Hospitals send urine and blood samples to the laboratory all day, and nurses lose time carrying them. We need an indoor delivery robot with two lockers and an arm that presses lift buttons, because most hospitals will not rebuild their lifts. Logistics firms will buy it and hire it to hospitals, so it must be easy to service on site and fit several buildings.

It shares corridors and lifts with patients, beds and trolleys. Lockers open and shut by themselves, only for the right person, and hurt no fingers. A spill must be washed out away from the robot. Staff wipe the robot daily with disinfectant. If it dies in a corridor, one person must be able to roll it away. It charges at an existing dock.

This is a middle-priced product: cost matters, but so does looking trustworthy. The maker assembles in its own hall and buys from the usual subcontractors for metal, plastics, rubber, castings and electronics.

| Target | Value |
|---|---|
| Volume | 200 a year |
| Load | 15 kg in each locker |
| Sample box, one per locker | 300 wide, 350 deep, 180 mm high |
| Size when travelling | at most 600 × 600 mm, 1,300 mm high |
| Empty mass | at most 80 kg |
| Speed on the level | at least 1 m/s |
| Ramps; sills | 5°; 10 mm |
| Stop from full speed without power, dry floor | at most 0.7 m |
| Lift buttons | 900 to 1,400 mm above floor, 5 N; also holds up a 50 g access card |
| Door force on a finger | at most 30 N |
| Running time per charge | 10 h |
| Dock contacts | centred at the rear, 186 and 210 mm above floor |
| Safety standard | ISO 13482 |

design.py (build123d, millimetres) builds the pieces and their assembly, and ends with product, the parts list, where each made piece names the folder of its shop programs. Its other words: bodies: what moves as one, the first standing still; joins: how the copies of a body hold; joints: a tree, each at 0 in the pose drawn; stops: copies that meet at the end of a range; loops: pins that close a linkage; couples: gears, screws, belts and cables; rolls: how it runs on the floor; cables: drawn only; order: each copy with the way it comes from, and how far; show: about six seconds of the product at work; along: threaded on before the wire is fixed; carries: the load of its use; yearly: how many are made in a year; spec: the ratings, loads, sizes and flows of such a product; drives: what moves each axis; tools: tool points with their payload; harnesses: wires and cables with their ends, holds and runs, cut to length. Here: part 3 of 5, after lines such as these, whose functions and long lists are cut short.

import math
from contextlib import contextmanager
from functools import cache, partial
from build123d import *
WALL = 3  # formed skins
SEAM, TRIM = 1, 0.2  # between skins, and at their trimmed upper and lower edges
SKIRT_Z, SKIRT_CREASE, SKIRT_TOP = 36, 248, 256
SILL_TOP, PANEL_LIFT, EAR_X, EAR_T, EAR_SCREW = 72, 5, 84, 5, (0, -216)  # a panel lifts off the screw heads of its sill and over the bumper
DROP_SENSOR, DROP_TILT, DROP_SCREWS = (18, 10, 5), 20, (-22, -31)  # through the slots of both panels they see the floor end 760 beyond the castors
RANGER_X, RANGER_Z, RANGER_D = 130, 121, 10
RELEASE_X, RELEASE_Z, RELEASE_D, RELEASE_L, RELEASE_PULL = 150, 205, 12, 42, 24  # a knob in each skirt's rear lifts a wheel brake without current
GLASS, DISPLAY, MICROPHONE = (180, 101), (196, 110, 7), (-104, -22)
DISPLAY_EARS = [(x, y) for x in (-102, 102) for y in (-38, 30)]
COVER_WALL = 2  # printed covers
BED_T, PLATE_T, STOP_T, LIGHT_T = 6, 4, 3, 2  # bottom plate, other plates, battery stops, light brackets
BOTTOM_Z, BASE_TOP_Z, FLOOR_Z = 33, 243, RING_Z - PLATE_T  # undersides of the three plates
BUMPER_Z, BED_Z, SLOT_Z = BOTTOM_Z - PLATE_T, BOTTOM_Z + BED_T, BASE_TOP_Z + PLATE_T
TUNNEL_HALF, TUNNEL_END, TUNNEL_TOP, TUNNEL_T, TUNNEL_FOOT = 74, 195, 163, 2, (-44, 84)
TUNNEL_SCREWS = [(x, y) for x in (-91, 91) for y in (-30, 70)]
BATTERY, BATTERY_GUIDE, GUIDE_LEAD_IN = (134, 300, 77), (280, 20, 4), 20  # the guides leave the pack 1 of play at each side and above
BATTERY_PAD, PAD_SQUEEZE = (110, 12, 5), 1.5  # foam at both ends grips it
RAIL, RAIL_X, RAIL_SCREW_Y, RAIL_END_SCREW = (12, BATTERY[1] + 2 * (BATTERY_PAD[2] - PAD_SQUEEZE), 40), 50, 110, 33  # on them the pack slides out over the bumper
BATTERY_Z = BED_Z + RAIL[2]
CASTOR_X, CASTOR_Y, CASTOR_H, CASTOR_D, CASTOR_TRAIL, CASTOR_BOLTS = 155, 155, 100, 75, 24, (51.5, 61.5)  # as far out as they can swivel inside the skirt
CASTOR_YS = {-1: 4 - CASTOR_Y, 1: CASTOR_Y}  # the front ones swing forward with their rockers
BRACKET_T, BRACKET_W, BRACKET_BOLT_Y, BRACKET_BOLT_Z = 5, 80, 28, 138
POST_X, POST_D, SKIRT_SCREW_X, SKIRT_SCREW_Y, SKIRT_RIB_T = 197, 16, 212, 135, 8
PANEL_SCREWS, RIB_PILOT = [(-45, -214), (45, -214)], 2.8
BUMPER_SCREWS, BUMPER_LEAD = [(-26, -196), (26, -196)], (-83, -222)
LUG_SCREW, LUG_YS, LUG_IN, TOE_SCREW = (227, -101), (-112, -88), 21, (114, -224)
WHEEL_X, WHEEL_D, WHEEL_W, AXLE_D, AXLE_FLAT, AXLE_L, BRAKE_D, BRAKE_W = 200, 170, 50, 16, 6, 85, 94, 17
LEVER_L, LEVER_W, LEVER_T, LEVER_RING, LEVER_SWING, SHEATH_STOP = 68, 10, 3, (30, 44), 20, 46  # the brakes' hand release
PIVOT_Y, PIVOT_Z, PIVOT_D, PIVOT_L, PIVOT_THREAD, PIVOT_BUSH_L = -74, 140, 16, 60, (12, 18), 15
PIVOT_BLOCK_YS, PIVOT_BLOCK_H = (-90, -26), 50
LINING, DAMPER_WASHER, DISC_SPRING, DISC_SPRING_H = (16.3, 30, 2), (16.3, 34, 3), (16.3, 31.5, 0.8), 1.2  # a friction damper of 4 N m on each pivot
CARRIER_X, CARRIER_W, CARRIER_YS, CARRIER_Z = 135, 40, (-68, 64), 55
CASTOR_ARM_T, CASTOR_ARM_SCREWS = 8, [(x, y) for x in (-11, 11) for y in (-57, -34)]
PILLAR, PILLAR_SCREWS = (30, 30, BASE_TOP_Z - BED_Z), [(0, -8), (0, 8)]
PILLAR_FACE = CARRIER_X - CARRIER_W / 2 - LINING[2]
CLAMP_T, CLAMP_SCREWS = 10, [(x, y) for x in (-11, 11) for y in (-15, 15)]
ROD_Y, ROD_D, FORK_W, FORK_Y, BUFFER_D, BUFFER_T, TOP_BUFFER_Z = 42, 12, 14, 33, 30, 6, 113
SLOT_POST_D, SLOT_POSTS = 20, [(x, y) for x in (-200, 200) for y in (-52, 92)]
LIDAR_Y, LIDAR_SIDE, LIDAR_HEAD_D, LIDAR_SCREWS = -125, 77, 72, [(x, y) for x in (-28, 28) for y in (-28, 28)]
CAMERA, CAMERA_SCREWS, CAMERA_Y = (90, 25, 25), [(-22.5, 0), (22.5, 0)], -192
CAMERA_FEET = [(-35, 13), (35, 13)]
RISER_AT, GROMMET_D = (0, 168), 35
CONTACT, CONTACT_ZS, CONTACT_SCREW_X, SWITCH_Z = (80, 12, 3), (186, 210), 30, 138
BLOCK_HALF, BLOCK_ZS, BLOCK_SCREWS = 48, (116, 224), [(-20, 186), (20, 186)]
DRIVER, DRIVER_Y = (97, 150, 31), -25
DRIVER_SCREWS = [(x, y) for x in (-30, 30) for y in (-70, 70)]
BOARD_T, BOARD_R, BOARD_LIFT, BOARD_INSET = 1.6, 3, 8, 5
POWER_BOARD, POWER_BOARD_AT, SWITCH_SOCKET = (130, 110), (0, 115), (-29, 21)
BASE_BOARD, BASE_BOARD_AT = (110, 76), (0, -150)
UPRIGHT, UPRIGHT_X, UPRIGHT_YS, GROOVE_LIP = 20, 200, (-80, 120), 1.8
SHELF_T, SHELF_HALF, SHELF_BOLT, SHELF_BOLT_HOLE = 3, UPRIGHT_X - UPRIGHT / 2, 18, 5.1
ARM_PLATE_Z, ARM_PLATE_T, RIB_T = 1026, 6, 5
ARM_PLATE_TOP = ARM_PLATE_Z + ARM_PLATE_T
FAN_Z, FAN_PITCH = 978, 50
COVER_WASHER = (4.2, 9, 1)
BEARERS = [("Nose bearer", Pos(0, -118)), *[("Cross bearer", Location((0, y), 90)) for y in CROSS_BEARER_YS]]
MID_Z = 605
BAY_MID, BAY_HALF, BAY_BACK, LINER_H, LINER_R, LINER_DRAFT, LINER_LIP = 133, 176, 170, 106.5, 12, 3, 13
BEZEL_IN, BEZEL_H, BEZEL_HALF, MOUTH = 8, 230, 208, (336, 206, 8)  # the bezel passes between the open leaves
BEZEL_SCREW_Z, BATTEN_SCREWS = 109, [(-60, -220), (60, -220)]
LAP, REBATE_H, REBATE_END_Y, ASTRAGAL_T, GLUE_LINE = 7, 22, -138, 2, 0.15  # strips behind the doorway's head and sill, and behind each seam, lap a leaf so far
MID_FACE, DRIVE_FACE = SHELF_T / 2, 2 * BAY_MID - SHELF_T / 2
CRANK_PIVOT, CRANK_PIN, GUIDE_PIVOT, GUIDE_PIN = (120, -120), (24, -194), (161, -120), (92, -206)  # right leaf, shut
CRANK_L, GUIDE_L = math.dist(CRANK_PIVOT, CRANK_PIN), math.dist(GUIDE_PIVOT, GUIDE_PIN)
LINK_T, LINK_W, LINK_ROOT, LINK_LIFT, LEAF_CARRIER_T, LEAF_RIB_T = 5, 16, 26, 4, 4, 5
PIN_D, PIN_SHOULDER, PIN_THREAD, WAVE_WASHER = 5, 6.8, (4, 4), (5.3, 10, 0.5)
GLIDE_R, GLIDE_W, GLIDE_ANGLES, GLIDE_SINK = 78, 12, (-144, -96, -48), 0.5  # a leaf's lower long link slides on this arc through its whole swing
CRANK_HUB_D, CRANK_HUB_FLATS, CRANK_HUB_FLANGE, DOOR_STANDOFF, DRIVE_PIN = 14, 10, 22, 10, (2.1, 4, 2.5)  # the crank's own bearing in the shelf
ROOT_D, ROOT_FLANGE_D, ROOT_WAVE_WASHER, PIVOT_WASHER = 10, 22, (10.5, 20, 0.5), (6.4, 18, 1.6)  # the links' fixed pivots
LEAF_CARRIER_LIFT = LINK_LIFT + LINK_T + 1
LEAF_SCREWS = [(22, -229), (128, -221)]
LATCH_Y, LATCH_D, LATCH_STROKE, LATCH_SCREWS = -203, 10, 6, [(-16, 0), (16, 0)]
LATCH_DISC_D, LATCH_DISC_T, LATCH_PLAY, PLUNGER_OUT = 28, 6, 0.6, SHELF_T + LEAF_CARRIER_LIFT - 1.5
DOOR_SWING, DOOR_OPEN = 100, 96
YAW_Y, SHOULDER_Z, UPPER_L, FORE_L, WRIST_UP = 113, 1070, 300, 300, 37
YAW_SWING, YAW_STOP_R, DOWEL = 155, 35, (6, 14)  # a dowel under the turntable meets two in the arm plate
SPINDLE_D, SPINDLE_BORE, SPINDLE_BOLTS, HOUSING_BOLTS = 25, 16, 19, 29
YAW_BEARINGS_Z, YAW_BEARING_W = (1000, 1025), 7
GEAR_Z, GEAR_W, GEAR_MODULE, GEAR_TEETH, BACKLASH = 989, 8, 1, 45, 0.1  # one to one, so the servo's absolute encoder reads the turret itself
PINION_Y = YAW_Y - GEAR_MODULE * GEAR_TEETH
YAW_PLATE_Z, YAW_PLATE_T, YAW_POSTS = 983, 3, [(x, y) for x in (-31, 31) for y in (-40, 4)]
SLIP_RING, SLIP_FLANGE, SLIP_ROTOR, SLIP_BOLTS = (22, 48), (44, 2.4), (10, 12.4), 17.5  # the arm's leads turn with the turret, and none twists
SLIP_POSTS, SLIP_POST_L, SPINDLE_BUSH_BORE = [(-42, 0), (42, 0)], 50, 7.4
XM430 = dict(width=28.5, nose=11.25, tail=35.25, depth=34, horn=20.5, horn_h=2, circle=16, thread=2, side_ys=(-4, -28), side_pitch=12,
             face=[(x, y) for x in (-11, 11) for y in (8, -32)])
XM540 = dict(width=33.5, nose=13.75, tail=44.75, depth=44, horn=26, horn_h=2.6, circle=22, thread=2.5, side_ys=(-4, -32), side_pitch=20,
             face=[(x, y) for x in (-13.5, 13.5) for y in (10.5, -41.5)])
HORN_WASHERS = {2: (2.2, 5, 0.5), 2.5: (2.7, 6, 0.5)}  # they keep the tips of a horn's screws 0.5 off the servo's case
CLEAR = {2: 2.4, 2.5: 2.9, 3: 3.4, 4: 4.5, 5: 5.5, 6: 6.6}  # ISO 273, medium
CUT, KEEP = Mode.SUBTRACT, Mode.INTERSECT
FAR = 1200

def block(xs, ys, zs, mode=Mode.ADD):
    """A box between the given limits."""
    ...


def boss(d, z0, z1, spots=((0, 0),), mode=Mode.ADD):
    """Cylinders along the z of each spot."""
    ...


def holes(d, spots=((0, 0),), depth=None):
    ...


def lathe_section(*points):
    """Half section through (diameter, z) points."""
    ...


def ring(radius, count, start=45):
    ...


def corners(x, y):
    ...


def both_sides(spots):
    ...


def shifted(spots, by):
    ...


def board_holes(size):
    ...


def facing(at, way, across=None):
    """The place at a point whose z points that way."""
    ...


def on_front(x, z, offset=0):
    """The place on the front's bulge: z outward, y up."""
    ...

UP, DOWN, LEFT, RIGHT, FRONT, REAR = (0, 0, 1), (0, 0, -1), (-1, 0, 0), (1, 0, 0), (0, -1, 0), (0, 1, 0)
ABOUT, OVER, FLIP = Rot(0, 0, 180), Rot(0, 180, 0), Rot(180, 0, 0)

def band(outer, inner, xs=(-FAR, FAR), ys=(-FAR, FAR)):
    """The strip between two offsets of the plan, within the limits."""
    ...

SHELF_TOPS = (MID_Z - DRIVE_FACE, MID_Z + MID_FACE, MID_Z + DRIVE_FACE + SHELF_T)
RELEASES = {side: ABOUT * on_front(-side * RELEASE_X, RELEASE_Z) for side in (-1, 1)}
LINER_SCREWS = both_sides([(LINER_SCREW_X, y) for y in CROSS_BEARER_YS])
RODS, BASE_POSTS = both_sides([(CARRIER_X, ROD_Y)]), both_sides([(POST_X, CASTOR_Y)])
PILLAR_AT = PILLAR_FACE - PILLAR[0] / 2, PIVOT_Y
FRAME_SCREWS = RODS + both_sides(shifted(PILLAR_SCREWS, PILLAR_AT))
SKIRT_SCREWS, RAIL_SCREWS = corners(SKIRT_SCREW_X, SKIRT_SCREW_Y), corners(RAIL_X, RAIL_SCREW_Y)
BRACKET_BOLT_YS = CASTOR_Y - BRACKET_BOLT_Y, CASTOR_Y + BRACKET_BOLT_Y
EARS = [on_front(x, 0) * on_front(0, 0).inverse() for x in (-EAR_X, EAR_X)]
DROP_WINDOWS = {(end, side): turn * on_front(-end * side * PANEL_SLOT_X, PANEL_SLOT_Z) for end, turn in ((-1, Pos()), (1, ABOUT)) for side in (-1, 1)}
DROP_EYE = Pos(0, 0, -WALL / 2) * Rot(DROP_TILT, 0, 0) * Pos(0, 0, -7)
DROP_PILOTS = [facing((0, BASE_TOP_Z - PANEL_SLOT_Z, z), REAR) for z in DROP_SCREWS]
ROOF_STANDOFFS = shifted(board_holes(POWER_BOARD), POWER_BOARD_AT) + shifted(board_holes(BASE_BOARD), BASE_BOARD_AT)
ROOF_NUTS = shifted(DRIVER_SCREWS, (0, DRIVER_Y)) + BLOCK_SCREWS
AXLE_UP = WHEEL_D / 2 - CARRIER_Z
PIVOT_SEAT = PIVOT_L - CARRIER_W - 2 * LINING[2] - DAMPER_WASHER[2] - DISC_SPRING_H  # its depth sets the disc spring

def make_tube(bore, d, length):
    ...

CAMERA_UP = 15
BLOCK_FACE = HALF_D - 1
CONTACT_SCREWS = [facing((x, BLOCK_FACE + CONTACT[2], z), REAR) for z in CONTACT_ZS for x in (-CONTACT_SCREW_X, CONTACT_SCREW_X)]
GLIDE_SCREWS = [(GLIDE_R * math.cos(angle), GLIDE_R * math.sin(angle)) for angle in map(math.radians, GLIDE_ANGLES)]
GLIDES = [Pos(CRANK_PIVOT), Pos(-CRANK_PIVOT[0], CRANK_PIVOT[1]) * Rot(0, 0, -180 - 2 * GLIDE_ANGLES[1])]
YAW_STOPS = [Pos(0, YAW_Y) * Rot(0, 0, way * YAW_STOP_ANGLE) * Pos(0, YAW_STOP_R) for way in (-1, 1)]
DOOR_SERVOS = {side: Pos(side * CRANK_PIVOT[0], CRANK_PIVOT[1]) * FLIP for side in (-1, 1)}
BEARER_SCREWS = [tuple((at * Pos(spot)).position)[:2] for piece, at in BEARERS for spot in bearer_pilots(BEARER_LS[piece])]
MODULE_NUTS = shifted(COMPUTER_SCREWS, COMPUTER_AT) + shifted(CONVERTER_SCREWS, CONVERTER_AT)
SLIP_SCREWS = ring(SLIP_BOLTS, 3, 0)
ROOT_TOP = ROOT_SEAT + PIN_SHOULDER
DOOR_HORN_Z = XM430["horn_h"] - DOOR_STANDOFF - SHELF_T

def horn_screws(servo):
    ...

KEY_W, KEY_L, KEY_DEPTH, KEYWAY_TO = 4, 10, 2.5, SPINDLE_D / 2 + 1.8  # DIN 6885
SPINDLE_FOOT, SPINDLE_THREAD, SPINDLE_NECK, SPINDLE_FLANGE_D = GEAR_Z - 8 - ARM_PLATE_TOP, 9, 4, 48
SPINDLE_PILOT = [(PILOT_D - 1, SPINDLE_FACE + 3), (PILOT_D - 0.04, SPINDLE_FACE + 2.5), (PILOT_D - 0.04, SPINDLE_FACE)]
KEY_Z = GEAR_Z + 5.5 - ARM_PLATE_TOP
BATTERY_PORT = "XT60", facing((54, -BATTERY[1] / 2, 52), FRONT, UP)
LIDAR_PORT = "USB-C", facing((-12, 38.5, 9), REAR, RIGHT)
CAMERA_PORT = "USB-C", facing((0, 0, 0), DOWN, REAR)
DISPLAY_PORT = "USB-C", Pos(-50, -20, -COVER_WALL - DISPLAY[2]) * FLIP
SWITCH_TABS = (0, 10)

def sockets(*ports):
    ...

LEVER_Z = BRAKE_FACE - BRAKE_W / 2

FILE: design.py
def make_hub_rotor():
    side, seat = WHEEL_W / 2 - 2, AXLE_D + 0.1
    with BuildPart() as rotor:
        revolve(lathe_section((seat, -side - 2), (44, -side - 2), (50, -side), (136, -side), (136, side), (50, side), (44, side + 2), (0, side + 2),
                              (0, 19.1), (seat, 19.1), (seat, 15.1), (119, 15.1), (119, -15.1), (seat, -15.1)), Axis.Z)
    return rotor.part


def make_tyre():
    with BuildPart() as tyre:
        boss(WHEEL_D, -WHEEL_W / 2, WHEEL_W / 2)
        fillet(tyre.edges().filter_by(GeomType.CIRCLE), 9)
        holes(136)
        with Locations((0, 0, -9), (0, 0, 6)):  # tread grooves
            add(make_tube(WHEEL_D - 5, WHEEL_D + 5, 3), mode=CUT)
    return tyre.part


CASTOR_AXLE = facing((0, CASTOR_TRAIL, CASTOR_D / 2 - CASTOR_H), RIGHT)


def make_castor_plate():
    with BuildPart() as plate:
        with BuildSketch():
            RectangleRounded(67, 77, 6)
        extrude(amount=-2.5)
        holes(8.2, corners(CASTOR_BOLTS[0] / 2, CASTOR_BOLTS[1] / 2))
        revolve(lathe_section((0, -16.6), (10, -16.6), (15, -14.2), (10, -14.2), (10, -6.8), (46, -6.8), (36, -2.5), (0, -2.5)), Axis.Z)  # ball race and king pin
    return plate.part


def make_castor_fork():
    crown, axle = -11.5, CASTOR_D / 2 - CASTOR_H
    with BuildPart() as fork:
        with BuildSketch(Plane.YZ):
            Polygon((25, crown), (-25, crown), (-25, crown - 9), (CASTOR_TRAIL - 7, axle - 7), (CASTOR_TRAIL + 9, axle + 3), align=None)
            with Locations((CASTOR_TRAIL, axle)):
                Circle(10.4)
        extrude(amount=18.5, both=True)
        block((-16, 16), (-FAR, FAR), (-CASTOR_H, crown - 2.5), CUT)
        revolve(lathe_section((0, crown), (50, crown), (46, -7), (0, -7)), Axis.Z)
        holes(10.2)
        boss(8, -18.5, 18.5, [CASTOR_AXLE])
        for end in (-23.5, 18.5):
            boss(13, end, end + 5, [CASTOR_AXLE])
    return fork.part


def make_castor_wheel():
    with BuildPart() as wheel:
        boss(CASTOR_D, -12.5, 12.5)
        fillet(wheel.edges().filter_by(GeomType.CIRCLE), 4)
        for side in (-1, 1):
            boss(50, side * 5, side * 13, mode=CUT)
        boss(18, -15.8, 15.8)
        holes(8.2)
    return wheel.part


def make_battery():
    with BuildPart() as pack:
        Box(*BATTERY, align=(Align.CENTER, Align.CENTER, Align.MIN))
        fillet(pack.edges().filter_by(Axis.Y), 6)
        with BuildSketch(Plane.XY.offset(32)), Locations((0, -BATTERY[1] / 2)):  # handle
            RectangleRounded(90, 64, 12)
            RectangleRounded(76, 50, 5, mode=CUT)
        extrude(amount=14)
        sockets(BATTERY_PORT)
    return pack.part


def make_module(size, foot, screws, fins, *ports):
    """A finned electronics case on a base plate with screw holes."""
    with BuildPart() as module:
        with BuildSketch():
            RectangleRounded(*foot, 4)
        extrude(amount=3)
        with BuildSketch():
            RectangleRounded(*size[:2], 3)
        extrude(amount=size[2])
        with Locations((0, 0, size[2])), GridLocations(7, 0, fins, 1):
            Box(4, size[1] - 44, 10, mode=CUT)
        holes(CLEAR[4], screws)
        sockets(*ports)
    return module.part


def make_lidar():
    with BuildPart() as lidar:
        with BuildSketch():
            RectangleRounded(LIDAR_SIDE, LIDAR_SIDE, 16)
        extrude(amount=18)
        boss(LIDAR_HEAD_D, 18, 38.8)
        fillet(lidar.edges().sort_by(Axis.Z)[-1], 3)
        holes(3, LIDAR_SCREWS, 5)
        sockets(LIDAR_PORT)
    return lidar.part


def make_camera():
    """It looks along +z from its back at z = 0."""
    with BuildPart() as camera:
        with BuildSketch():
            SlotOverall(*CAMERA[:2])
        extrude(amount=CAMERA[2])
        holes(3, CAMERA_SCREWS, 4.5)
        sockets(CAMERA_PORT)
        holes(9, [(x, 0, CAMERA[2]) for x in (-32, -17, 10, 33)], 0.6)
    return camera.part


def make_ranger():
    """Its face lies 0.6 behind z = 0, and its collar lies against the skirt's inside."""
    with BuildPart() as ranger:
        revolve(lathe_section((0, -20), (15, -20), (15, -4.2), (RANGER_D + 0.3, -4.2), (RANGER_D + 0.3, -0.6), (8, -0.6), (6, -2), (0, -2)), Axis.Z)
    return ranger.part


def make_drop_sensor():
    """It looks along +z from its face at z = 0."""
    with BuildPart() as sensor:
        Box(*DROP_SENSOR, align=(Align.CENTER, Align.CENTER, Align.MAX))
        holes(2.5, both_sides([(2, 0)]), 0.5)
    return sensor.part


def make_display():
    """The glass lies in the pod's face at z = 0."""
    back = -COVER_WALL - DISPLAY[2]
    with BuildPart() as display:
        block((-GLASS[0] / 2, GLASS[0] / 2), (-GLASS[1] / 2, GLASS[1] / 2), (back, -0.2))
        block((-DISPLAY[0] / 2, DISPLAY[0] / 2), (-DISPLAY[1] / 2, DISPLAY[1] / 2), (back, -COVER_WALL - 0.2))
        for x, y in DISPLAY_EARS[:2]:
            block((x - 3, 3 - x), (y - 4, y + 4), (back, back + 1))
        holes(2.5, DISPLAY_EARS)
        sockets(DISPLAY_PORT)
    return display.part


def make_stop_body():
    with BuildPart() as body:
        boss(29.5, 0, 11)
        boss(22, -13, 0)
        holes(18.3, [(0, 0, 11)], 6)
    return body.part


def make_stop_head():
    with BuildPart() as head:
        boss(40, 20, 39)
        fillet(head.edges().sort_by(Axis.Z)[-1], 5)
        boss(18, 10, 20)
    return head.part


def make_stop_contacts():
    with BuildPart() as contacts:
        block((-14.75, 14.75), (-14.75, 14.75), (-19, -13))
        for side in (-1, 1):
            block((side * 0.15, side * 9.85), (-19, 19), (-47, -19))
        with Locations((0, 0, -39)), GridLocations(10, 38, 2, 2):
            Box(4.5, 12, 4.5, mode=CUT)
    return contacts.part


def make_main_switch():
    with BuildPart() as switch:
        block((-15.5, 15.5), (-12.5, 12.5), (0, 2.2))
        block((-14.1, 14.1), (-10.85, 10.85), (-17, 0))
        with BuildSketch(Plane.XZ):  # snap wedges
            Polygon((14, -3), (14, -11), (14.8, -3.4), align=None)
            mirror(about=Plane.YZ)
        extrude(amount=4.8, both=True)
        with BuildSketch(Plane.XZ):  # rocker
            Polygon((-13, 2), (13, 2), (13, 2.6), (0, 2.8), (-13, 6), align=None)
        extrude(amount=10, both=True)
        for x in SWITCH_TABS:
            block((x - 0.4, x + 0.4), (-3.15, 3.15), (-26, -17))
    return switch.part


def make_brake_release():
    """Its collar lies on the skirt at z = 0."""
    with BuildPart() as barrel:
        revolve(lathe_section((0, -RELEASE_L), (RELEASE_D, -RELEASE_L), (RELEASE_D, 0), (20, 0), (18, 2), (0, 2)), Axis.Z)
        holes(6.1, depth=RELEASE_L - 4)
    return barrel.part


def make_release_knob():
    with BuildPart() as knob:
        boss(28, 7, 11)
        fillet(knob.edges().filter_by(GeomType.CIRCLE), 1.5)
        boss(6, 4 - RELEASE_L, 7)
    return knob.part


def make_fan_frame():
    with BuildPart() as frame:
        with BuildSketch():
            RectangleRounded(60, 60, 4)
            Circle(28.5, mode=CUT)
        extrude(amount=15)
        boss(29, 0, 2.4)
        with PolarLocations(0, 3, 30):
            block((0, 29), (-1.9, 1.9), (0, 2.4))
        boss(3, 0, 10)
        holes(4.3, corners(FAN_PITCH / 2, FAN_PITCH / 2))
    return frame.part


def make_fan_rotor():
    with BuildPart() as rotor:
        boss(29, 2.6, 14.5)
        with PolarLocations(0, 7), Locations(Pos(20, 0, 8.6) * Rot(42, 0, 0)):
            Box(14, 14, 1)
        holes(3.1, depth=10.1)
    return rotor.part


def make_speaker():
    with BuildPart() as speaker:
        revolve(lathe_section((0, 1.5), (35, 0), (40, 0), (40, 2), (33, 3.5), (17, 3.5), (17, 5.5), (0, 5.5)), Axis.Z)
    return speaker.part


def make_latch_coil():
    with BuildPart() as coil:
        with BuildSketch():
            SlotOverall(42, 20)
        extrude(amount=2)
        boss(20, 0, 32)
        holes(LATCH_D + 0.2, depth=20)
        holes(3.2)
        holes(CLEAR[3], LATCH_SCREWS)
    return coil.part

def make_latch_bolt():
    """As it stands when shot. If the coil fails, the rear cover comes off and a forked rod draws the knob."""
    with BuildPart() as bolt:
        boss(LATCH_D, -PLUNGER_OUT, 20 - LATCH_STROKE)
        revolve(lathe_section((0, 0), (3, 0), (3, 32), (6, 32), (6, 35), (12, 35), (12, 37), (0, 37)), Axis.Z)
        holes(4, [(0, 0, -PLUNGER_OUT)], 9)
    return bolt.part


def make_strip(outer, inner, ys, height):
    """A flexible strip that follows the plan."""
    with BuildPart() as strip:
        extrude(band(outer, inner, ys=ys), height)
    return strip.part


def make_bar(length, width, height):
    with BuildPart() as bar:
        Box(length, width, height, align=(Align.CENTER, Align.CENTER, Align.MIN))
    return bar.part


# ======== Where each copy goes, in the order of assembly

PLACES, BODIES, ORDER = {}, {"frame": []}, []
JOINS, JOINTS, STOPS, LOOPS, COUPLES, CABLES, DRIVES, WHEELS = [], [], [], [], [], [], [], []
UNITS = {}  # electric parts by their job: (copy, place)
BENCH = [ORDER]
HEADS = {"ISO4762": "Cap screw", "ISO7380": "Button screw", "ISO10642": "Countersunk screw"}
CAP, BUTTON, SUNK, TAPPING = *HEADS, "TAPPING"
SCREWS = {}
SIDES = {-1: "left", 1: "right"}
ENDS = {-1: "front", 1: "rear"}
TORQUES = {"XM430": {"rated": 0.82, "peak": 4.1}, "XM540": {"rated": 2.1, "peak": 10.6}}  # without end a fifth of stall, as the servos' maker advises


def point(at, *local):
    return [round(v, 3) for v in (at * Pos(*local)).position]


def way_of(at, local=UP):
    return [round(v, 5) for v in (at * Pos(*local)).position - at.position]


def copy(piece, at, body="frame", job=None):
    PLACES.setdefault(piece, []).append(at)
    name = f"{piece}-{len(PLACES[piece])}"
    if body != "frame":
        BODIES.setdefault(body, []).append(name)
    if job:
        UNITS[job] = name, at
    return name


def fit(names, way=UP, travel=FAR, **more):
    """One step of the order; way is a direction, or a path of moves."""
    BENCH[-1].append({"put": names, "path": way, **more} if isinstance(way[0], tuple) else {"put": names, "from": way, "travel": travel, **more})
    return names


def put(piece, at, way=UP, body="frame", job=None, travel=FAR, **joins):
    """Fits one copy; press=, glue= or snap= names the copy that it is joined to."""
    name = copy(piece, at, body, job)
    fit([name], way, travel)
    JOINS.extend([name, other, how] for how, other in joins.items())
    return name


def screws(standard, d, length, places, body="frame", path=None):
    """Screws, each driven down the z of its place, machine screws with threadlocker; path is their way out of a tight spot."""
    piece = f"{HEADS[standard]} M{d}x{length}" if standard in HEADS else f"Tapping screw {d}x{length}"
    SCREWS[piece] = standard, d, length
    by_way = {}
    for at in places:
        by_way.setdefault(tuple(way_of(at)), []).append(copy(piece, at, body))
    return [name for way, names in by_way.items() for name in fit(names, path or way, length + 1)]


def above(spots, z, frame=Pos()):
    return [frame * Pos(x, y, z) for x, y in spots]


def below(spots, z, frame=Pos()):
    return [at * FLIP for at in above(spots, z, frame)]


def flat_piece(frame, side, z, t):
    """The place of a flat piece that the left side takes turned over."""
    return frame * (Pos(0, 0, z) if side > 0 else Pos(0, 0, z + t) * OVER)


@contextmanager
def group(name, way=UP, **more):
    """What is built on the bench, and then fitted as one."""
    BENCH.append([])
    yield
    steps = BENCH.pop()
    BENCH[-1].append({"group": name, "steps": steps})
    fit([f"@{name}"], way, **more)


def joint(name, kind, on, moves, at, axis, span=None, **more):
    JOINTS.append({"name": name, "type": kind, "on": on, "moves": moves, "at": point(at), "axis": axis, **({"range": span} if span else {}), **more})


def servo(model, at, way, on, moves, job, turn=0, travel=FAR):
    return fit([copy(f"{model} servo", at, on, job), copy(f"{model} horn", at * Rot(0, 0, turn), moves)], way, travel)


def screw_horn(model, length, seats, body):
    d = model["thread"]
    fit([copy(f"Horn washer M{d}", at, body) for at in seats], way_of(seats[0]), 10)
    screws(CAP, d, length, [at * Pos(0, 0, HORN_WASHERS[d][2]) for at in seats], body)


def bearing(size, at, way, on, moves):
    return fit([copy(f"Bearing {size} outer ring", at, on), copy(f"Bearing {size} inner ring", at, moves)], way)


def clinch(piece, places, sheet):
    for at in places:
        put(piece, at, way_of(at), travel=12, press=sheet)  # the sheet flows into the shank's groove


def board(piece, size, at, z):
    put(piece, Pos(*at, z + BOARD_LIFT))
    screws(BUTTON, 3, 6, above(shifted(board_holes(size), at), z + BOARD_LIFT + BOARD_T))


def fit_castor(side, end, body, plate_t, bolt):
    name, seat = f"{ENDS[end]} {SIDES[side]} castor", Pos(side * CASTOR_X, CASTOR_YS[end], CASTOR_H)
    unit = fit([copy("Castor plate", seat, body), copy("Castor fork", seat, f"{name} fork"), copy("Castor wheel", seat * CASTOR_AXLE, f"{name} wheel")], DOWN)
    for x in (-CASTOR_BOLTS[0] / 2, CASTOR_BOLTS[0] / 2):
        screws(BUTTON, 8, bolt, below([(x, y * CASTOR_BOLTS[1] / 2) for y in ENDS], -2.5, seat), body, [(0, 0, -bolt - 2), (x, 0, 0), (0, 0, -FAR)])
    fit([copy("Lock nut", at, body) for at in above(corners(CASTOR_BOLTS[0] / 2, CASTOR_BOLTS[1] / 2), plate_t, seat)])
    joint(f"{name} swivel", "hinge", body, f"{name} fork", seat, UP)
    joint(f"{name} wheel", "hinge", f"{name} fork", f"{name} wheel", seat * CASTOR_AXLE, RIGHT)
    WHEELS.append([f"{name} wheel", unit[2]])


def fit_castor_bracket(side):
    bracket = Pos(side * CASTOR_X, CASTOR_Y, CASTOR_H) * Rot(0, 0, 90 - side * 90)
    with group(f"rear {SIDES[side]} castor", (side, 0, 0)):
        put("Castor bracket", bracket)
        put("Base post", bracket * Pos(POST_X - CASTOR_X, 0, BRACKET_T))
        screws(CAP, 6, 16, below([(POST_X - CASTOR_X, 0)], 0, bracket))
        fit_castor(side, 1, "frame", BRACKET_T, 20)
    screws(CAP, 5, 10, [facing((side * (TUNNEL_HALF + BRACKET_T), y, BRACKET_BOLT_Z), (side, 0, 0)) for y in BRACKET_BOLT_YS])


def rocker_stop(face_z, buffer_z):
    """The angle at which a face of the carrier meets the rim of a buffer."""
    lever, rise = ROD_Y + BUFFER_D / 2 - PIVOT_Y, buffer_z - PIVOT_Z
    return round(math.degrees(math.atan2(rise, lever) - math.asin((face_z - PIVOT_Z) / math.hypot(lever, rise))), 2)


def fit_rocker(side):
    wheel, carrier, swing, lever = (f"{SIDES[side]} {word}" for word in ("wheel", "carrier", "suspension", "brake lever"))
    out, foot, rod = (side, 0, 0), Pos(side * CARRIER_X, 0, CARRIER_Z), Pos(side * CARRIER_X, ROD_Y)
    pivot, hub = facing((side * CARRIER_X, PIVOT_Y, PIVOT_Z), out), facing((side * WHEEL_X, 0, WHEEL_D / 2), out, (0, side, 0))
    pillar, top = Pos(side * PILLAR_AT[0], PIVOT_Y, BED_Z) * Rot(0, 0, 90 - side * 90), Pos(side * CARRIER_X, 0, CASTOR_H)
    inner, outer = (pivot * turn * Pos(0, 0, CARRIER_W / 2) for turn in (FLIP, Pos()))
    put("Rocker pillar", pillar)
    screws(BUTTON, 6, 16, below(PILLAR_SCREWS, -BED_T, pillar))
    low_buffer = put("Buffer", rod * Pos(0, 0, BED_Z))
    with group(f"{SIDES[side]} rocker", out):
        holder = put("Wheel carrier", foot, body=carrier)
        put("Castor arm", flat_piece(top, side, 0, CASTOR_ARM_T), body=carrier)
        pivot_block = put("Pivot block", top * Pos(0, 0, CASTOR_ARM_T), body=carrier)
        for face in (inner, outer):
            put("Rocker bush", face * FLIP, way_of(face), carrier, press=pivot_block)
            put("Damper lining", face, way_of(face), carrier, glue=pivot_block)
        screws(CAP, 6, 70, above(CASTOR_ARM_SCREWS, CASTOR_ARM_T + PIVOT_BLOCK_H, top), carrier)
        fit_castor(side, -1, carrier, CASTOR_ARM_T, 25)
    put("Damper washer", outer * Pos(0, 0, LINING[2]), out)
    put("Disc spring", outer * Pos(0, 0, LINING[2] + DAMPER_WASHER[2]), out)
    put("Rocker pivot", pivot * Pos(0, 0, PILLAR_FACE - PIVOT_SEAT - CARRIER_X), out)
    tie_rod = put("Tie rod", rod * Pos(0, 0, BED_Z), press=low_buffer)
    screws(BUTTON, 6, 16, [rod * Pos(0, 0, BOTTOM_Z) * FLIP])
    top_buffer = put("Buffer", rod * Pos(0, 0, TOP_BUFFER_Z), press=tie_rod)
    put("Buffer sleeve", rod * Pos(0, 0, TOP_BUFFER_Z + BUFFER_T))
    motor = fit([copy("Hub motor stator", hub, carrier, wheel), copy("Hub motor rotor", hub, wheel), copy("Hub motor brake", hub, carrier), copy("Tyre", hub, wheel),
                 copy("Brake lever", hub * Pos(0, 0, LEVER_Z), lever, lever)], DOWN)
    put("Axle clamp", foot * Pos(0, 0, AXLE_UP - AXLE_FLAT - CLAMP_T), DOWN, carrier)
    screws(CAP, 5, 20, below(CLAMP_SCREWS, AXLE_UP - AXLE_FLAT - CLAMP_T, foot), carrier)
    ends = {low_buffer: rocker_stop(CARRIER_Z, BED_Z + BUFFER_T), top_buffer: rocker_stop(CASTOR_H, TOP_BUFFER_Z)}
    joint(swing, "hinge", "frame", carrier, pivot, RIGHT, list(ends.values()), holds_by="load")
    joint(wheel, "hinge", carrier, wheel, hub, RIGHT)
    STOPS.extend({"joint": swing, "at": angle, "between": [holder, buffer]} for buffer, angle in ends.items())
    # It drives at 1.2 m/s, at 0.8 on ramps and at 0.3 in reverse. Without current the two brakes hold 188 N:
    # laden, with 0.1 s of delay, it stops in 0.55 m on the level, and in 0.45 m down a 5 degree ramp
    DRIVES.append({"joint": wheel, "by": motor[:2], "rated": 7, "peak": 15, "speed": 810, "brake": True})
    WHEELS.append([wheel, motor[3]])


def fit_brake_release(side):
    """Pulled out and given a quarter turn, the knob stays out, and a dead robot can be pushed."""
    name, lever, carrier = (f"{SIDES[side]} {word}" for word in ("brake release", "brake lever", "carrier"))
    seat, axle = RELEASES[side], UNITS[lever][1]
    pull = fit([copy("Brake release", seat), copy("Release knob", seat, name)], way_of(seat))
    put("Release nut", seat * Pos(0, 0, -WALL - 0.03) * FLIP, way_of(seat, DOWN), travel=RELEASE_L)
    joint(name, "slide", "frame", name, seat, way_of(seat), [0, RELEASE_PULL], holds_by=pull)
    joint(lever, "hinge", carrier, lever, axle, LEFT)
    COUPLES.append({"follows": lever, "drive": name, "ratio": LEVER_SWING / RELEASE_PULL, "cable": True})
    stop, barrel = [carrier, point(axle, side * SHEATH_STOP, LEVER_L), REAR], ["frame", point(seat, 0, 0, -RELEASE_L), way_of(seat)]
    CABLES.append({"d": 5, "finish": "black rubber", "through": [stop, barrel]})
    CABLES.append({"d": 1.5, "finish": "stainless steel", "through": [[lever, point(axle, 0, LEVER_L), REAR], stop, barrel, [name, point(seat, 0, 0, 4 - RELEASE_L), way_of(seat)]]})


def fit_battery_stop(piece, turn):
    at = turn * facing((0, -RAIL[1] / 2, BED_Z + RAIL_END_SCREW), FRONT, RIGHT)
    over_sill = [tuple(way_of(at, way)) for way in ((0, 0, 38), (0, 14, 0), (0, 0, FAR))]
    with group(piece.lower(), over_sill):
        stop = put(piece, at)
        put("Battery pad", at * Pos(0, RAIL[2] - RAIL_END_SCREW + BATTERY_PAD[1] / 2 + 0.5) * FLIP, way_of(at, DOWN), glue=stop)
    screws(BUTTON, 5, 12, above(both_sides([(RAIL_X, 0)]), STOP_T, at), path=over_sill)


def fit_bumper(end, turn):
    with group(f"{ENDS[end]} sill", (0, end, 0)):
        sill = put("Panel sill", turn * Pos(0, 0, SKIRT_Z))
        for z in (BED_Z, SILL_TOP - SKIRT_RIB_T):
            put("Panel rib", turn * Pos(0, 0, z), (0, -end, 0), glue=sill)
        screws(TAPPING, 3.5, 13, above(PANEL_SCREWS, SILL_TOP, turn))
    screws(TAPPING, 3.5, 13, below(PANEL_SCREWS, BOTTOM_Z, turn))
    with group(f"{ENDS[end]} bumper", DOWN):
        bumper = put("Bumper", turn * Pos(0, 0, BUMPER_Z))
        put("Ribbon switch", turn * Pos(0, 0, BOTTOM_Z + 14), DOWN, job=f"{ENDS[end]} bumper", glue=bumper)
        put("Bumper carrier", turn * Pos(0, 0, BUMPER_Z), DOWN, glue=bumper)
    screws(BUTTON, 5, 10, below(BUMPER_SCREWS, BUMPER_Z, turn))
    screws(TAPPING, 3.5, 13, below(both_sides([LUG_SCREW, TOE_SCREW]), BUMPER_Z, turn))


def fit_base():
    put("Bottom plate", Pos(0, 0, BOTTOM_Z))
    fit([copy("Battery rail", Pos(side * RAIL_X, 0, BED_Z)) for side in SIDES])
    screws(BUTTON, 5, 16, below(RAIL_SCREWS, BOTTOM_Z))
    fit_battery_stop("Battery stop", ABOUT)
    with group("tunnel"):
        tunnel, guide_y = put("Battery tunnel", Pos(0, 0, BED_Z)), BATTERY_GUIDE[0] / 2 - TUNNEL_END
        clinch("Clinch nut M4", below(ROOF_NUTS, TUNNEL_TOP - TUNNEL_T), tunnel)
        clinch("Clinch standoff", above(ROOF_STANDOFFS, TUNNEL_TOP - TUNNEL_T), tunnel)
        for side in SIDES:
            clinch("Clinch nut M5", [facing((side * (TUNNEL_HALF - TUNNEL_T), y, BRACKET_BOLT_Z), (-side, 0, 0)) for y in BRACKET_BOLT_YS], tunnel)
            put("Battery guide", facing((side * (TUNNEL_HALF - TUNNEL_T), guide_y, BATTERY_Z + BATTERY[2] / 2), (-side, 0, 0), REAR), DOWN, glue=tunnel)
        put("Battery guide", facing((0, guide_y, TUNNEL_TOP - TUNNEL_T), DOWN, REAR), DOWN, glue=tunnel)
    screws(BUTTON, 5, 8, above(TUNNEL_SCREWS, BED_Z + TUNNEL_T))
    for side in SIDES:
        fit_castor_bracket(side)
        fit_rocker(side)
    put("Wheel driver", Pos(0, DRIVER_Y, TUNNEL_TOP), job="driver")
    screws(BUTTON, 4, 8, above(shifted(DRIVER_SCREWS, (0, DRIVER_Y)), TUNNEL_TOP + 3))
    with group("charging port"):
        holder = put("Contact block", Pos(0, 0, TUNNEL_TOP))
        fit([copy("Charging contact", facing((0, BLOCK_FACE, z), REAR, RIGHT)) for z in CONTACT_ZS], REAR)
        screws(SUNK, 3, 12, CONTACT_SCREWS)
        fit([copy("Contact sleeve", at * Pos(0, 0, -CONTACT[2]) * FLIP) for at in CONTACT_SCREWS], FRONT)
        fit([copy("Nut M3", at * Pos(0, 0, -CONTACT[2] - 3) * FLIP) for at in CONTACT_SCREWS], FRONT)
        put("Main switch", facing((0, BLOCK_FACE, SWITCH_Z), REAR, RIGHT), REAR, job="switch", snap=holder)
    screws(BUTTON, 4, 10, above(BLOCK_SCREWS, TUNNEL_TOP + 5))
    board("Power board", POWER_BOARD, POWER_BOARD_AT, TUNNEL_TOP)
    board("Base board", BASE_BOARD, BASE_BOARD_AT, TUNNEL_TOP)
    for side, piece, turn in ((1, "Side skirt", Pos()), (-1, "Left skirt", ABOUT)):
        with group(f"{SIDES[side]} skirt", (side, 0, 0)):
            skirt = put(piece, turn * Pos(0, 0, SKIRT_Z))
            for z in (CASTOR_H + BRACKET_T, BASE_TOP_Z - SKIRT_RIB_T):
                put("Skirt rib", turn * Pos(0, 0, z), (-side, 0, 0), glue=skirt)
            for at in (Pos(0, 0, BOTTOM_Z), Pos(0, 0, BOTTOM_Z + SKIRT_RIB_T) * FLIP):
                put("Skirt lug", turn * at, (-side, 0, 0), glue=skirt)
                put("Skirt toe", turn * at, (-side, 0, 0), glue=skirt)
            for end in ENDS:
                face = facing((side * RANGER_X, -end * on_front(RANGER_X, 0).position.Y, RANGER_Z), (0, end, 0), RIGHT)
                put("Range sensor", face, (0, -end, 0), job=f"{ENDS[end]} {SIDES[side]} ranger", travel=40, glue=skirt)
            fit_brake_release(side)
    screws(TAPPING, 3.5, 13, below(SKIRT_SCREWS[2:], CASTOR_H))
    fit_bumper(-1, Pos())
    fit_bumper(1, ABOUT)
    with group("base lid"):
        lid = put("Base top plate", Pos(0, 0, BASE_TOP_Z))
        put("Grommet", Pos(*RISER_AT, BASE_TOP_Z), snap=lid)
        fit([copy("Slot post", at) for at in above(SLOT_POSTS, SLOT_Z)])
        screws(BUTTON, 6, 16, below(SLOT_POSTS, BASE_TOP_Z))
        with group("floor camera"):
            eye = facing((0, CAMERA_Y, SLOT_Z + CAMERA_UP), FRONT, RIGHT)
            foot = Pos(0, CAMERA_Y, SLOT_Z)
            clinch("Clinch nut M4", above(CAMERA_FEET, LIGHT_T, foot), put("Camera bracket", foot))
            put("Depth camera", eye, FRONT, job="floor camera")
            screws(BUTTON, 3, 5, below(CAMERA_SCREWS, -2, eye))
        screws(BUTTON, 4, 8, below(shifted(CAMERA_FEET, (0, CAMERA_Y)), BASE_TOP_Z))
        put("Lidar plate", Pos(0, LIDAR_Y, SLOT_Z))
        put("Lidar", Pos(0, LIDAR_Y, SLOT_Z + PLATE_T), job="lidar")
        screws(BUTTON, 3, 12, below(shifted(LIDAR_SCREWS, (0, LIDAR_Y)), BASE_TOP_Z))
        for (end, side), window in DROP_WINDOWS.items():
            holder = put("Drop sensor holder", window, DOWN)
            screws(TAPPING, 2.9, 9.5, [window * pilot * Pos(0, 0, PLATE_T) for pilot in DROP_PILOTS])
            put("Drop sensor", window * DROP_EYE, way_of(window), job=f"{ENDS[end]} {SIDES[side]} drop sensor", glue=holder)
    screws(BUTTON, 6, 16, above(FRAME_SCREWS + BASE_POSTS, SLOT_Z))
    screws(TAPPING, 3.5, 13, above(SKIRT_SCREWS, SLOT_Z))


def close_base():
    put("Battery", Pos(0, 0, BATTERY_Z), FRONT, job="battery")
    fit_battery_stop("Battery bar", Pos())
    for end, piece, turn in ((-1, "Battery hatch", Pos()), (1, "Rear panel", ABOUT)):
        with group(f"{ENDS[end]} panel", [(0, 0, PANEL_LIFT), (0, end * FAR, 0)]):
            panel = put(piece, turn * Pos(0, 0, SILL_TOP))
            put("Panel foot", turn * Pos(0, 0, SILL_TOP), (0, -end, 0), glue=panel)
            for ear in EARS:
                put("Panel ear", turn * ear * Pos(0, 0, SLOT_Z), (0, -end, 0), glue=panel)
        screws(BUTTON, 4, 10, [turn * ear * Pos(*EAR_SCREW, SLOT_Z + EAR_T) for ear in EARS], path=[(0, 0, 16), (0, end * FAR, 0)])


LOCKERS = {"lower": Pos(0, 0, MID_Z) * OVER, "upper": Pos(0, 0, MID_Z)}
CRANK_ANGLES = {"lower": 0, "upper": DOOR_OPEN}
HEAD_FLOOR = SHELF_TOPS[2]


def door_name(level, side):
    return f"{level} {SIDES[side if level == 'upper' else -side]}"


def linkage(side, angle):
    """The places of crank, guide link and leaf when the crank has turned so far from shut."""
    pivot, pin, guide, guide_pin = (Vector(side * x, y) for x, y in (CRANK_PIVOT, CRANK_PIN, GUIDE_PIVOT, GUIDE_PIN))

    def heading(line):
        return math.degrees(math.atan2(line.Y, line.X))

    moved = pivot + (pin - pivot).rotate(Axis.Z, side * angle)
    span, reach = (guide_pin - pin).length, (guide - moved).length
    spread = math.degrees(math.acos((span**2 + reach**2 - GUIDE_L**2) / (2 * span * reach)))
    coupler = (guide - moved).normalized().rotate(Axis.Z, -side * spread) * span
    return (Pos(pivot) * Rot(0, 0, heading(moved - pivot)), Pos(guide) * Rot(0, 0, heading(moved + coupler - guide)),
            Pos(moved) * Rot(0, 0, heading(coupler) - heading(guide_pin - pin)) * Pos(-pin))


def shelf_nuts(shelf):
    return [shelf * facing((side * (SHELF_HALF - SHELF_T), y, SHELF_BOLT), (-side, 0, 0), UP) for side in SIDES for y in UPRIGHT_YS]


SHELVES = {"lower": LOCKERS["lower"] * Pos(0, 0, DRIVE_FACE), "middle": Pos(0, 0, MID_Z - MID_FACE), "upper": LOCKERS["upper"] * Pos(0, 0, DRIVE_FACE)}


def fit_bearers(z, sheet):
    clinch("Clinch nut M4", below(LINER_SCREWS, z - SHELF_T), sheet)
    fit([copy(piece, Pos(0, 0, z) * at) for piece, at in BEARERS])
    screws(TAPPING, 4.2, 9.5, below(BEARER_SCREWS, z - SHELF_T))
    for at in GLIDES:
        put("Glide", Pos(0, 0, z) * at)
        screws(SUNK, 3, 8, above(GLIDE_SCREWS, z + LINK_LIFT - GLIDE_SINK, at))


def fit_drive_shelf(level):
    shelf = SHELVES[level]
    out, back, drawn = way_of(shelf), way_of(shelf, DOWN), LATCH_STROKE * bool(CRANK_ANGLES[level])
    sheet = put("Drive shelf", shelf)
    clinch("Clinch nut M4", below(MODULE_NUTS * (level == "upper"), 0, shelf), sheet)
    clinch("Clinch nut M6", above(both_sides([GUIDE_PIVOT]), SHELF_T, shelf), sheet)
    for side in SIDES:
        door, seat = door_name(level, side), shelf * Pos(0, 0, SHELF_T + DOOR_STANDOFF) * DOOR_SERVOS[side]
        crank, root = f"{door} crank", link_roots(level, side)["crank"][1]
        put("Crank bush", root * Pos(0, 0, -SHELF_T) * FLIP, out, press=sheet)
        put("Crank hub", root, out, crank)
        with group(f"{door} servo", out):
            drive = servo("XM430", seat, out, "frame", crank, f"{door} door", -linkage(side, CRANK_ANGLES[level])[0].orientation.Z)
            fit([copy("Drive pin", at, crank) for at in above(horn_screws(XM430), DOOR_HORN_Z, root)], back)
            screws(CAP, 2, 4, above(horn_screws(XM430), DOOR_HORN_Z + DRIVE_PIN[2], root), crank)
            fit([copy("Servo standoff", at) for at in above(XM430["face"], 0, seat)], back)
        screws(BUTTON, 2.5, 6, above(XM430["face"], SHELF_T + DOOR_STANDOFF, seat))
        DRIVES.append({"joint": f"{door} door", "by": drive, **TORQUES["XM430"], "speed": 50})  # held to the rated torque, the leaves pinch with 9 N between them and 21 N at the jamb
    seat = shelf * Pos(0, LATCH_Y, SHELF_T)
    latch = fit([copy("Latch solenoid", seat, job=f"{level} latch"), copy("Latch bolt", seat * Pos(0, 0, drawn), f"{level} bolt")], out)
    screws(BUTTON, 3, 5, above(LATCH_SCREWS, 2, seat))
    end = seat * Pos(0, 0, drawn - PLUNGER_OUT) * FLIP
    put("Latch disc", end, back, f"{level} bolt")
    screws(SUNK, 4, 12, [end * Pos(0, 0, LATCH_DISC_T)], f"{level} bolt")
    shut = {"after": {f"{door_name(level, side)} door": -CRANK_ANGLES[level] for side in SIDES}} if drawn else {}
    joint(f"{level} latch", "slide", "frame", f"{level} bolt", seat, out, [-drawn, LATCH_STROKE - drawn], holds_by=latch, **shut)
    DRIVES.append({"joint": f"{level} latch", "by": latch, "rated": 2.5, "peak": 8, "speed": 60})
    return sheet


def pin_link(seat, body="frame"):
    """A shoulder screw; its wave washer holds the link flat on the bush's flange."""
    put("Wave washer", seat * Pos(0, 0, 1 + LINK_T), way_of(seat), body, travel=11)
    put("Shoulder screw", seat, way_of(seat), body, travel=11)


def link_roots(level, side):
    """A leaf's four links as (piece, place on the shelf, length): two at the drive shelf, two at the middle shelf."""
    near, far = (LOCKERS[level] * Pos(0, 0, z) for z in (MID_FACE, DRIVE_FACE))
    crank, guide, _ = linkage(side, CRANK_ANGLES[level])
    return {"crank": ("Door crank", far * crank * FLIP, CRANK_L), "guide": ("Guide link", far * guide * FLIP, GUIDE_L),
            "idler": ("Idler link", near * crank, CRANK_L), "guide idler": ("Guide link", near * guide, GUIDE_L)}


def way_to(root):
    return [tuple(40 * v for v in way_of(root)), (0, -FAR, 0)]


def past_jamb(root):
    """Just over its post, and out through the slot beside the jamb."""
    return [tuple((PIN_SHOULDER + 0.4) * v for v in way_of(root)), (0, -60, 0), *way_to(root)]


def bush_link(body, way, piece, root, length):
    with group(body, way):
        link = put(piece, root * Pos(0, 0, LINK_LIFT), body=body)
        put("Link bush", root * Pos(length, 0, LINK_LIFT + LINK_T), way_of(root), body, press=link)
        if piece != "Door crank":
            put("Root bush", root * Pos(0, 0, LINK_LIFT) * FLIP, way_of(root, DOWN), body, press=link)


ROOT_CLAMP = ROOT_TOP + PIVOT_WASHER[2]


def fit_links(level, side):
    frame, angle, door = LOCKERS[level], CRANK_ANGLES[level], door_name(level, side)
    links, leaf, axis = link_roots(level, side), f"{door} leaf", way_of(frame, (0, 0, side))
    piece, root, length = links.pop("crank")
    put("Thrust ring", root, way_to(root), f"{door} crank")
    bush_link(f"{door} crank", way_to(root), piece, root, length)
    put("Pivot washer", root * Pos(0, 0, LINK_LIFT + LINK_T), way_of(root), f"{door} crank", travel=12)
    screws(BUTTON, 6, 16, [root * Pos(0, 0, LINK_LIFT + LINK_T + PIVOT_WASHER[2])], f"{door} crank")
    first = {f"{level} latch": LATCH_STROKE} | ({f"{door_name(level, -side)} door": 15} if side > 0 else {})  # the leaf with the astragal never leads
    joint(f"{door} door", "hinge", "frame", f"{door} crank", root, axis, [-angle, DOOR_SWING - angle], **({} if angle else {"after": first}))
    joint(leaf, "hinge", f"{door} crank", leaf, root * Pos(length, 0, LINK_LIFT + 2), axis)
    for _, root, _ in links.values():
        put("Pivot post", root, way_to(root))
    bush_link(f"{door} guide", past_jamb(links["guide"][1]), *links["guide"])
    with group(f"{door} idlers", past_jamb(links["idler"][1])):
        put("Leaf carrier", flat_piece(frame * linkage(side, angle)[2], side, MID_FACE + LEAF_CARRIER_LIFT, LEAF_CARRIER_T), body=leaf)
        for role in ("idler", "guide idler"):
            piece, root, length = links[role]
            bush_link(f"{door} {role}", way_of(root, DOWN), piece, root, length)
            pin_link(root * Pos(length, 0, LEAF_CARRIER_LIFT) * FLIP, leaf)
    for role, (_, root, length) in links.items():
        put("Root wave washer", root * Pos(0, 0, LINK_LIFT + LINK_T), way_of(root), travel=12)
        put("Pivot washer", root * Pos(0, 0, ROOT_TOP), way_of(root), travel=12)
        joint(f"{door} {role}", "hinge", "frame", f"{door} {role}", root * Pos(0, 0, LINK_LIFT + 2), axis)
        LOOPS.append({"between": [f"{door} {role}", leaf], "at": point(root, length, 0, LINK_LIFT + 2), "axis": axis})
    screws(BUTTON, 6, 20, [links["guide"][1] * Pos(0, 0, ROOT_CLAMP)])


def bolt_idlers():
    pivots = both_sides([CRANK_PIVOT, GUIDE_PIVOT])
    screws(BUTTON, 6, 35, above(pivots, MID_FACE + ROOT_CLAMP, LOCKERS["upper"]))
    fit([copy("Lock nut M6", at) for at in above(pivots, MID_FACE + ROOT_CLAMP, LOCKERS["lower"])], DOWN, 12)


def fit_liner(level):
    middle = Pos(0, 0, point(LOCKERS[level], 0, 0, BAY_MID)[2])
    with group(f"{level} liner", FRONT):
        hood = put("Liner hood", middle)
        put("Lamp window", middle * Pos(0, 0, LINER_H), glue=hood)
        tray = put("Liner tray", middle * OVER, DOWN, glue=hood)
        put("Bezel batten", middle * Pos(0, 0, BEZEL_SCREW_Z - RIB_T / 2), glue=hood)
        screws(BUTTON, 3, 8, above(BATTEN_SCREWS, BEZEL_SCREW_Z + RIB_T / 2, middle))
        JOINS.append([put("Bezel", middle, FRONT, glue=hood), tray, "glue"])
        screws(TAPPING, 2.2, 9.5, [middle * on_front(0, BEZEL_SCREW_Z, TRIM / 2 - BEZEL_IN)])
    seats = above(LINER_SCREWS, WALL - LINER_H, middle)
    fit([copy("Cover washer", at) for at in seats], travel=10)
    screws(BUTTON, 4, 35, [at * Pos(0, 0, COVER_WASHER[2]) for at in seats])


def hang_leaf(level, side):
    leaf, body = LOCKERS[level] * linkage(side, CRANK_ANGLES[level])[2], f"{door_name(level, side)} leaf"
    inward, spots = way_of(leaf, REAR), [(side * x, y) for x, y in LEAF_SCREWS]
    near, far = MID_FACE + LEAF_CARRIER_LIFT - LEAF_RIB_T, DRIVE_FACE - LEAF_CARRIER_LIFT
    bolt_back = {} if CRANK_ANGLES[level] else {"aside": {name: way_of(leaf, (0, 0, LATCH_STROKE)) for name in BODIES[f"{level} bolt"]}}
    with group(body, [tuple(way_of(leaf, way)) for way in ((side * 12, -12, 0), (0, -FAR, 0))], **bolt_back):
        panel = put(f"{SIDES[side].capitalize()} leaf", leaf, body=body)
        if side > 0:
            put("Astragal", leaf * on_front(0, 0, -WALL - GLUE_LINE - ASTRAGAL_T), inward, body, glue=panel)
        for z in (near, far):
            put("Leaf rib", flat_piece(leaf, side, z, LEAF_RIB_T), inward, body, glue=panel)
        put("Leaf carrier", flat_piece(leaf, side, far - LEAF_CARRIER_T, LEAF_CARRIER_T), inward, body)
        screws(BUTTON, 3, 8, above(spots, far + LEAF_RIB_T, leaf), body)
    for at in above([(side * x, y) for x, y in (CRANK_PIN, GUIDE_PIN)], far, leaf):
        pin_link(at, body)
    screws(BUTTON, 3, 8, below(spots, near, leaf), body, [tuple(way_of(leaf, way)) for way in ((0, 0, -12), (0, -FAR, 0))])


SLIP_SEAT, SPINDLE_MOUTH = Pos(0, YAW_Y, ARM_PLATE_Z - SLIP_POST_L), Pos(0, YAW_Y, ARM_PLATE_TOP + SPINDLE_PILOT[0][1])


def fit_slip_ring(spindle):
    """A rubber sleeve in the spindle's foot takes the rotor round."""
    sleeve = put("Rotor sleeve", Pos(0, YAW_Y, ARM_PLATE_TOP + SPINDLE_FOOT + 1), DOWN, "turret", press=spindle)
    fit([copy("Slip ring standoff", at) for at in below(SLIP_POSTS, SLIP_POST_L, SLIP_SEAT)], DOWN)
    with group("slip ring", DOWN):
        put("Slip ring plate", SLIP_SEAT * Pos(0, 0, -LIGHT_T))
        _, rotor = fit([copy("Slip ring stator", SLIP_SEAT, job="stator"), copy("Slip ring rotor", SLIP_SEAT, "turret", "rotor")])
        screws(BUTTON, 3, 5, above(SLIP_SCREWS, SLIP_FLANGE[1], SLIP_SEAT))
    JOINS.append([rotor, sleeve, "press"])
    screws(BUTTON, 4, 8, below(SLIP_POSTS, -LIGHT_T, SLIP_SEAT))
    put("Spindle bush", SPINDLE_MOUTH, body="turret", press=spindle)

def fit_yaw_drive():
    axis, pinion = Pos(0, YAW_Y), Pos(0, PINION_Y)
    with group("yaw bearings", DOWN):
        housing = put("Yaw housing", axis * Pos(0, 0, YAW_BEARINGS_Z[0]))
        lower, _ = bearing(6805, axis * Pos(0, 0, YAW_BEARINGS_Z[0]), DOWN, "frame", "turret")
        put("Yaw spacer", axis * Pos(0, 0, YAW_BEARINGS_Z[0] + YAW_BEARING_W), body="turret")
        upper, _ = bearing(6805, axis * Pos(0, 0, YAW_BEARINGS_Z[1]), UP, "frame", "turret")
        JOINS.extend([outer, housing, "press"] for outer in (lower, upper))
    screws(BUTTON, 5, 12, above(ring(HOUSING_BOLTS, 4), ARM_PLATE_TOP, axis))
    for way, at in zip((-1, 1), YAW_STOPS):
        STOPS.append({"joint": "yaw", "at": way * YAW_SWING, "between": ["Stop dowel-3", put("Stop dowel", at * Pos(0, 0, ARM_PLATE_Z), press="Arm plate-1")]})
    spindle = put("Yaw spindle", axis * Pos(0, 0, ARM_PLATE_TOP), body="turret")
    put("Key", facing((SPINDLE_D / 2 - KEY_DEPTH, YAW_Y, ARM_PLATE_TOP + KEY_Z), RIGHT, UP), RIGHT, "turret")
    gear = put("Yaw gear", axis * Pos(0, 0, GEAR_Z), DOWN, "turret")
    put("Spindle nut", axis * Pos(0, 0, GEAR_Z) * FLIP, DOWN, "turret")
    fit([copy("Yaw standoff", at) for at in below(YAW_POSTS, ARM_PLATE_Z, pinion)], DOWN)
    with group("yaw motor", DOWN):
        put("Yaw plate", pinion * Pos(0, 0, YAW_PLATE_Z))
        drive = servo("XM540", pinion * Pos(0, 0, YAW_PLATE_Z), DOWN, "frame", "yaw pinion", "yaw")
        screws(BUTTON, 2.5, 8, above(XM540["face"], YAW_PLATE_Z + YAW_PLATE_T, pinion))
        driver = put("Yaw pinion", pinion * Pos(0, 0, GEAR_Z) * ABOUT, body="yaw pinion")
        screw_horn(XM540, 14, above(horn_screws(XM540), GEAR_Z + GEAR_W, pinion), "yaw pinion")
    screws(BUTTON, 4, 8, below(YAW_POSTS, YAW_PLATE_Z, pinion))
    fit_slip_ring(spindle)
    joint("yaw", "hinge", "frame", "turret", axis * Pos(0, 0, ARM_PLATE_Z), UP, [-YAW_SWING, YAW_SWING], after={"elbow": 60, "shoulder": 45})
    joint("yaw pinion", "hinge", "frame", "yaw pinion", pinion * Pos(0, 0, YAW_PLATE_Z), UP)
    COUPLES.append({"follows": "yaw pinion", "drive": "yaw", "ratio": -1, "between": [driver, gear]})
    DRIVES.append({"joint": "yaw", "by": drive, "rated": 2, "peak": 10, "speed": 60})
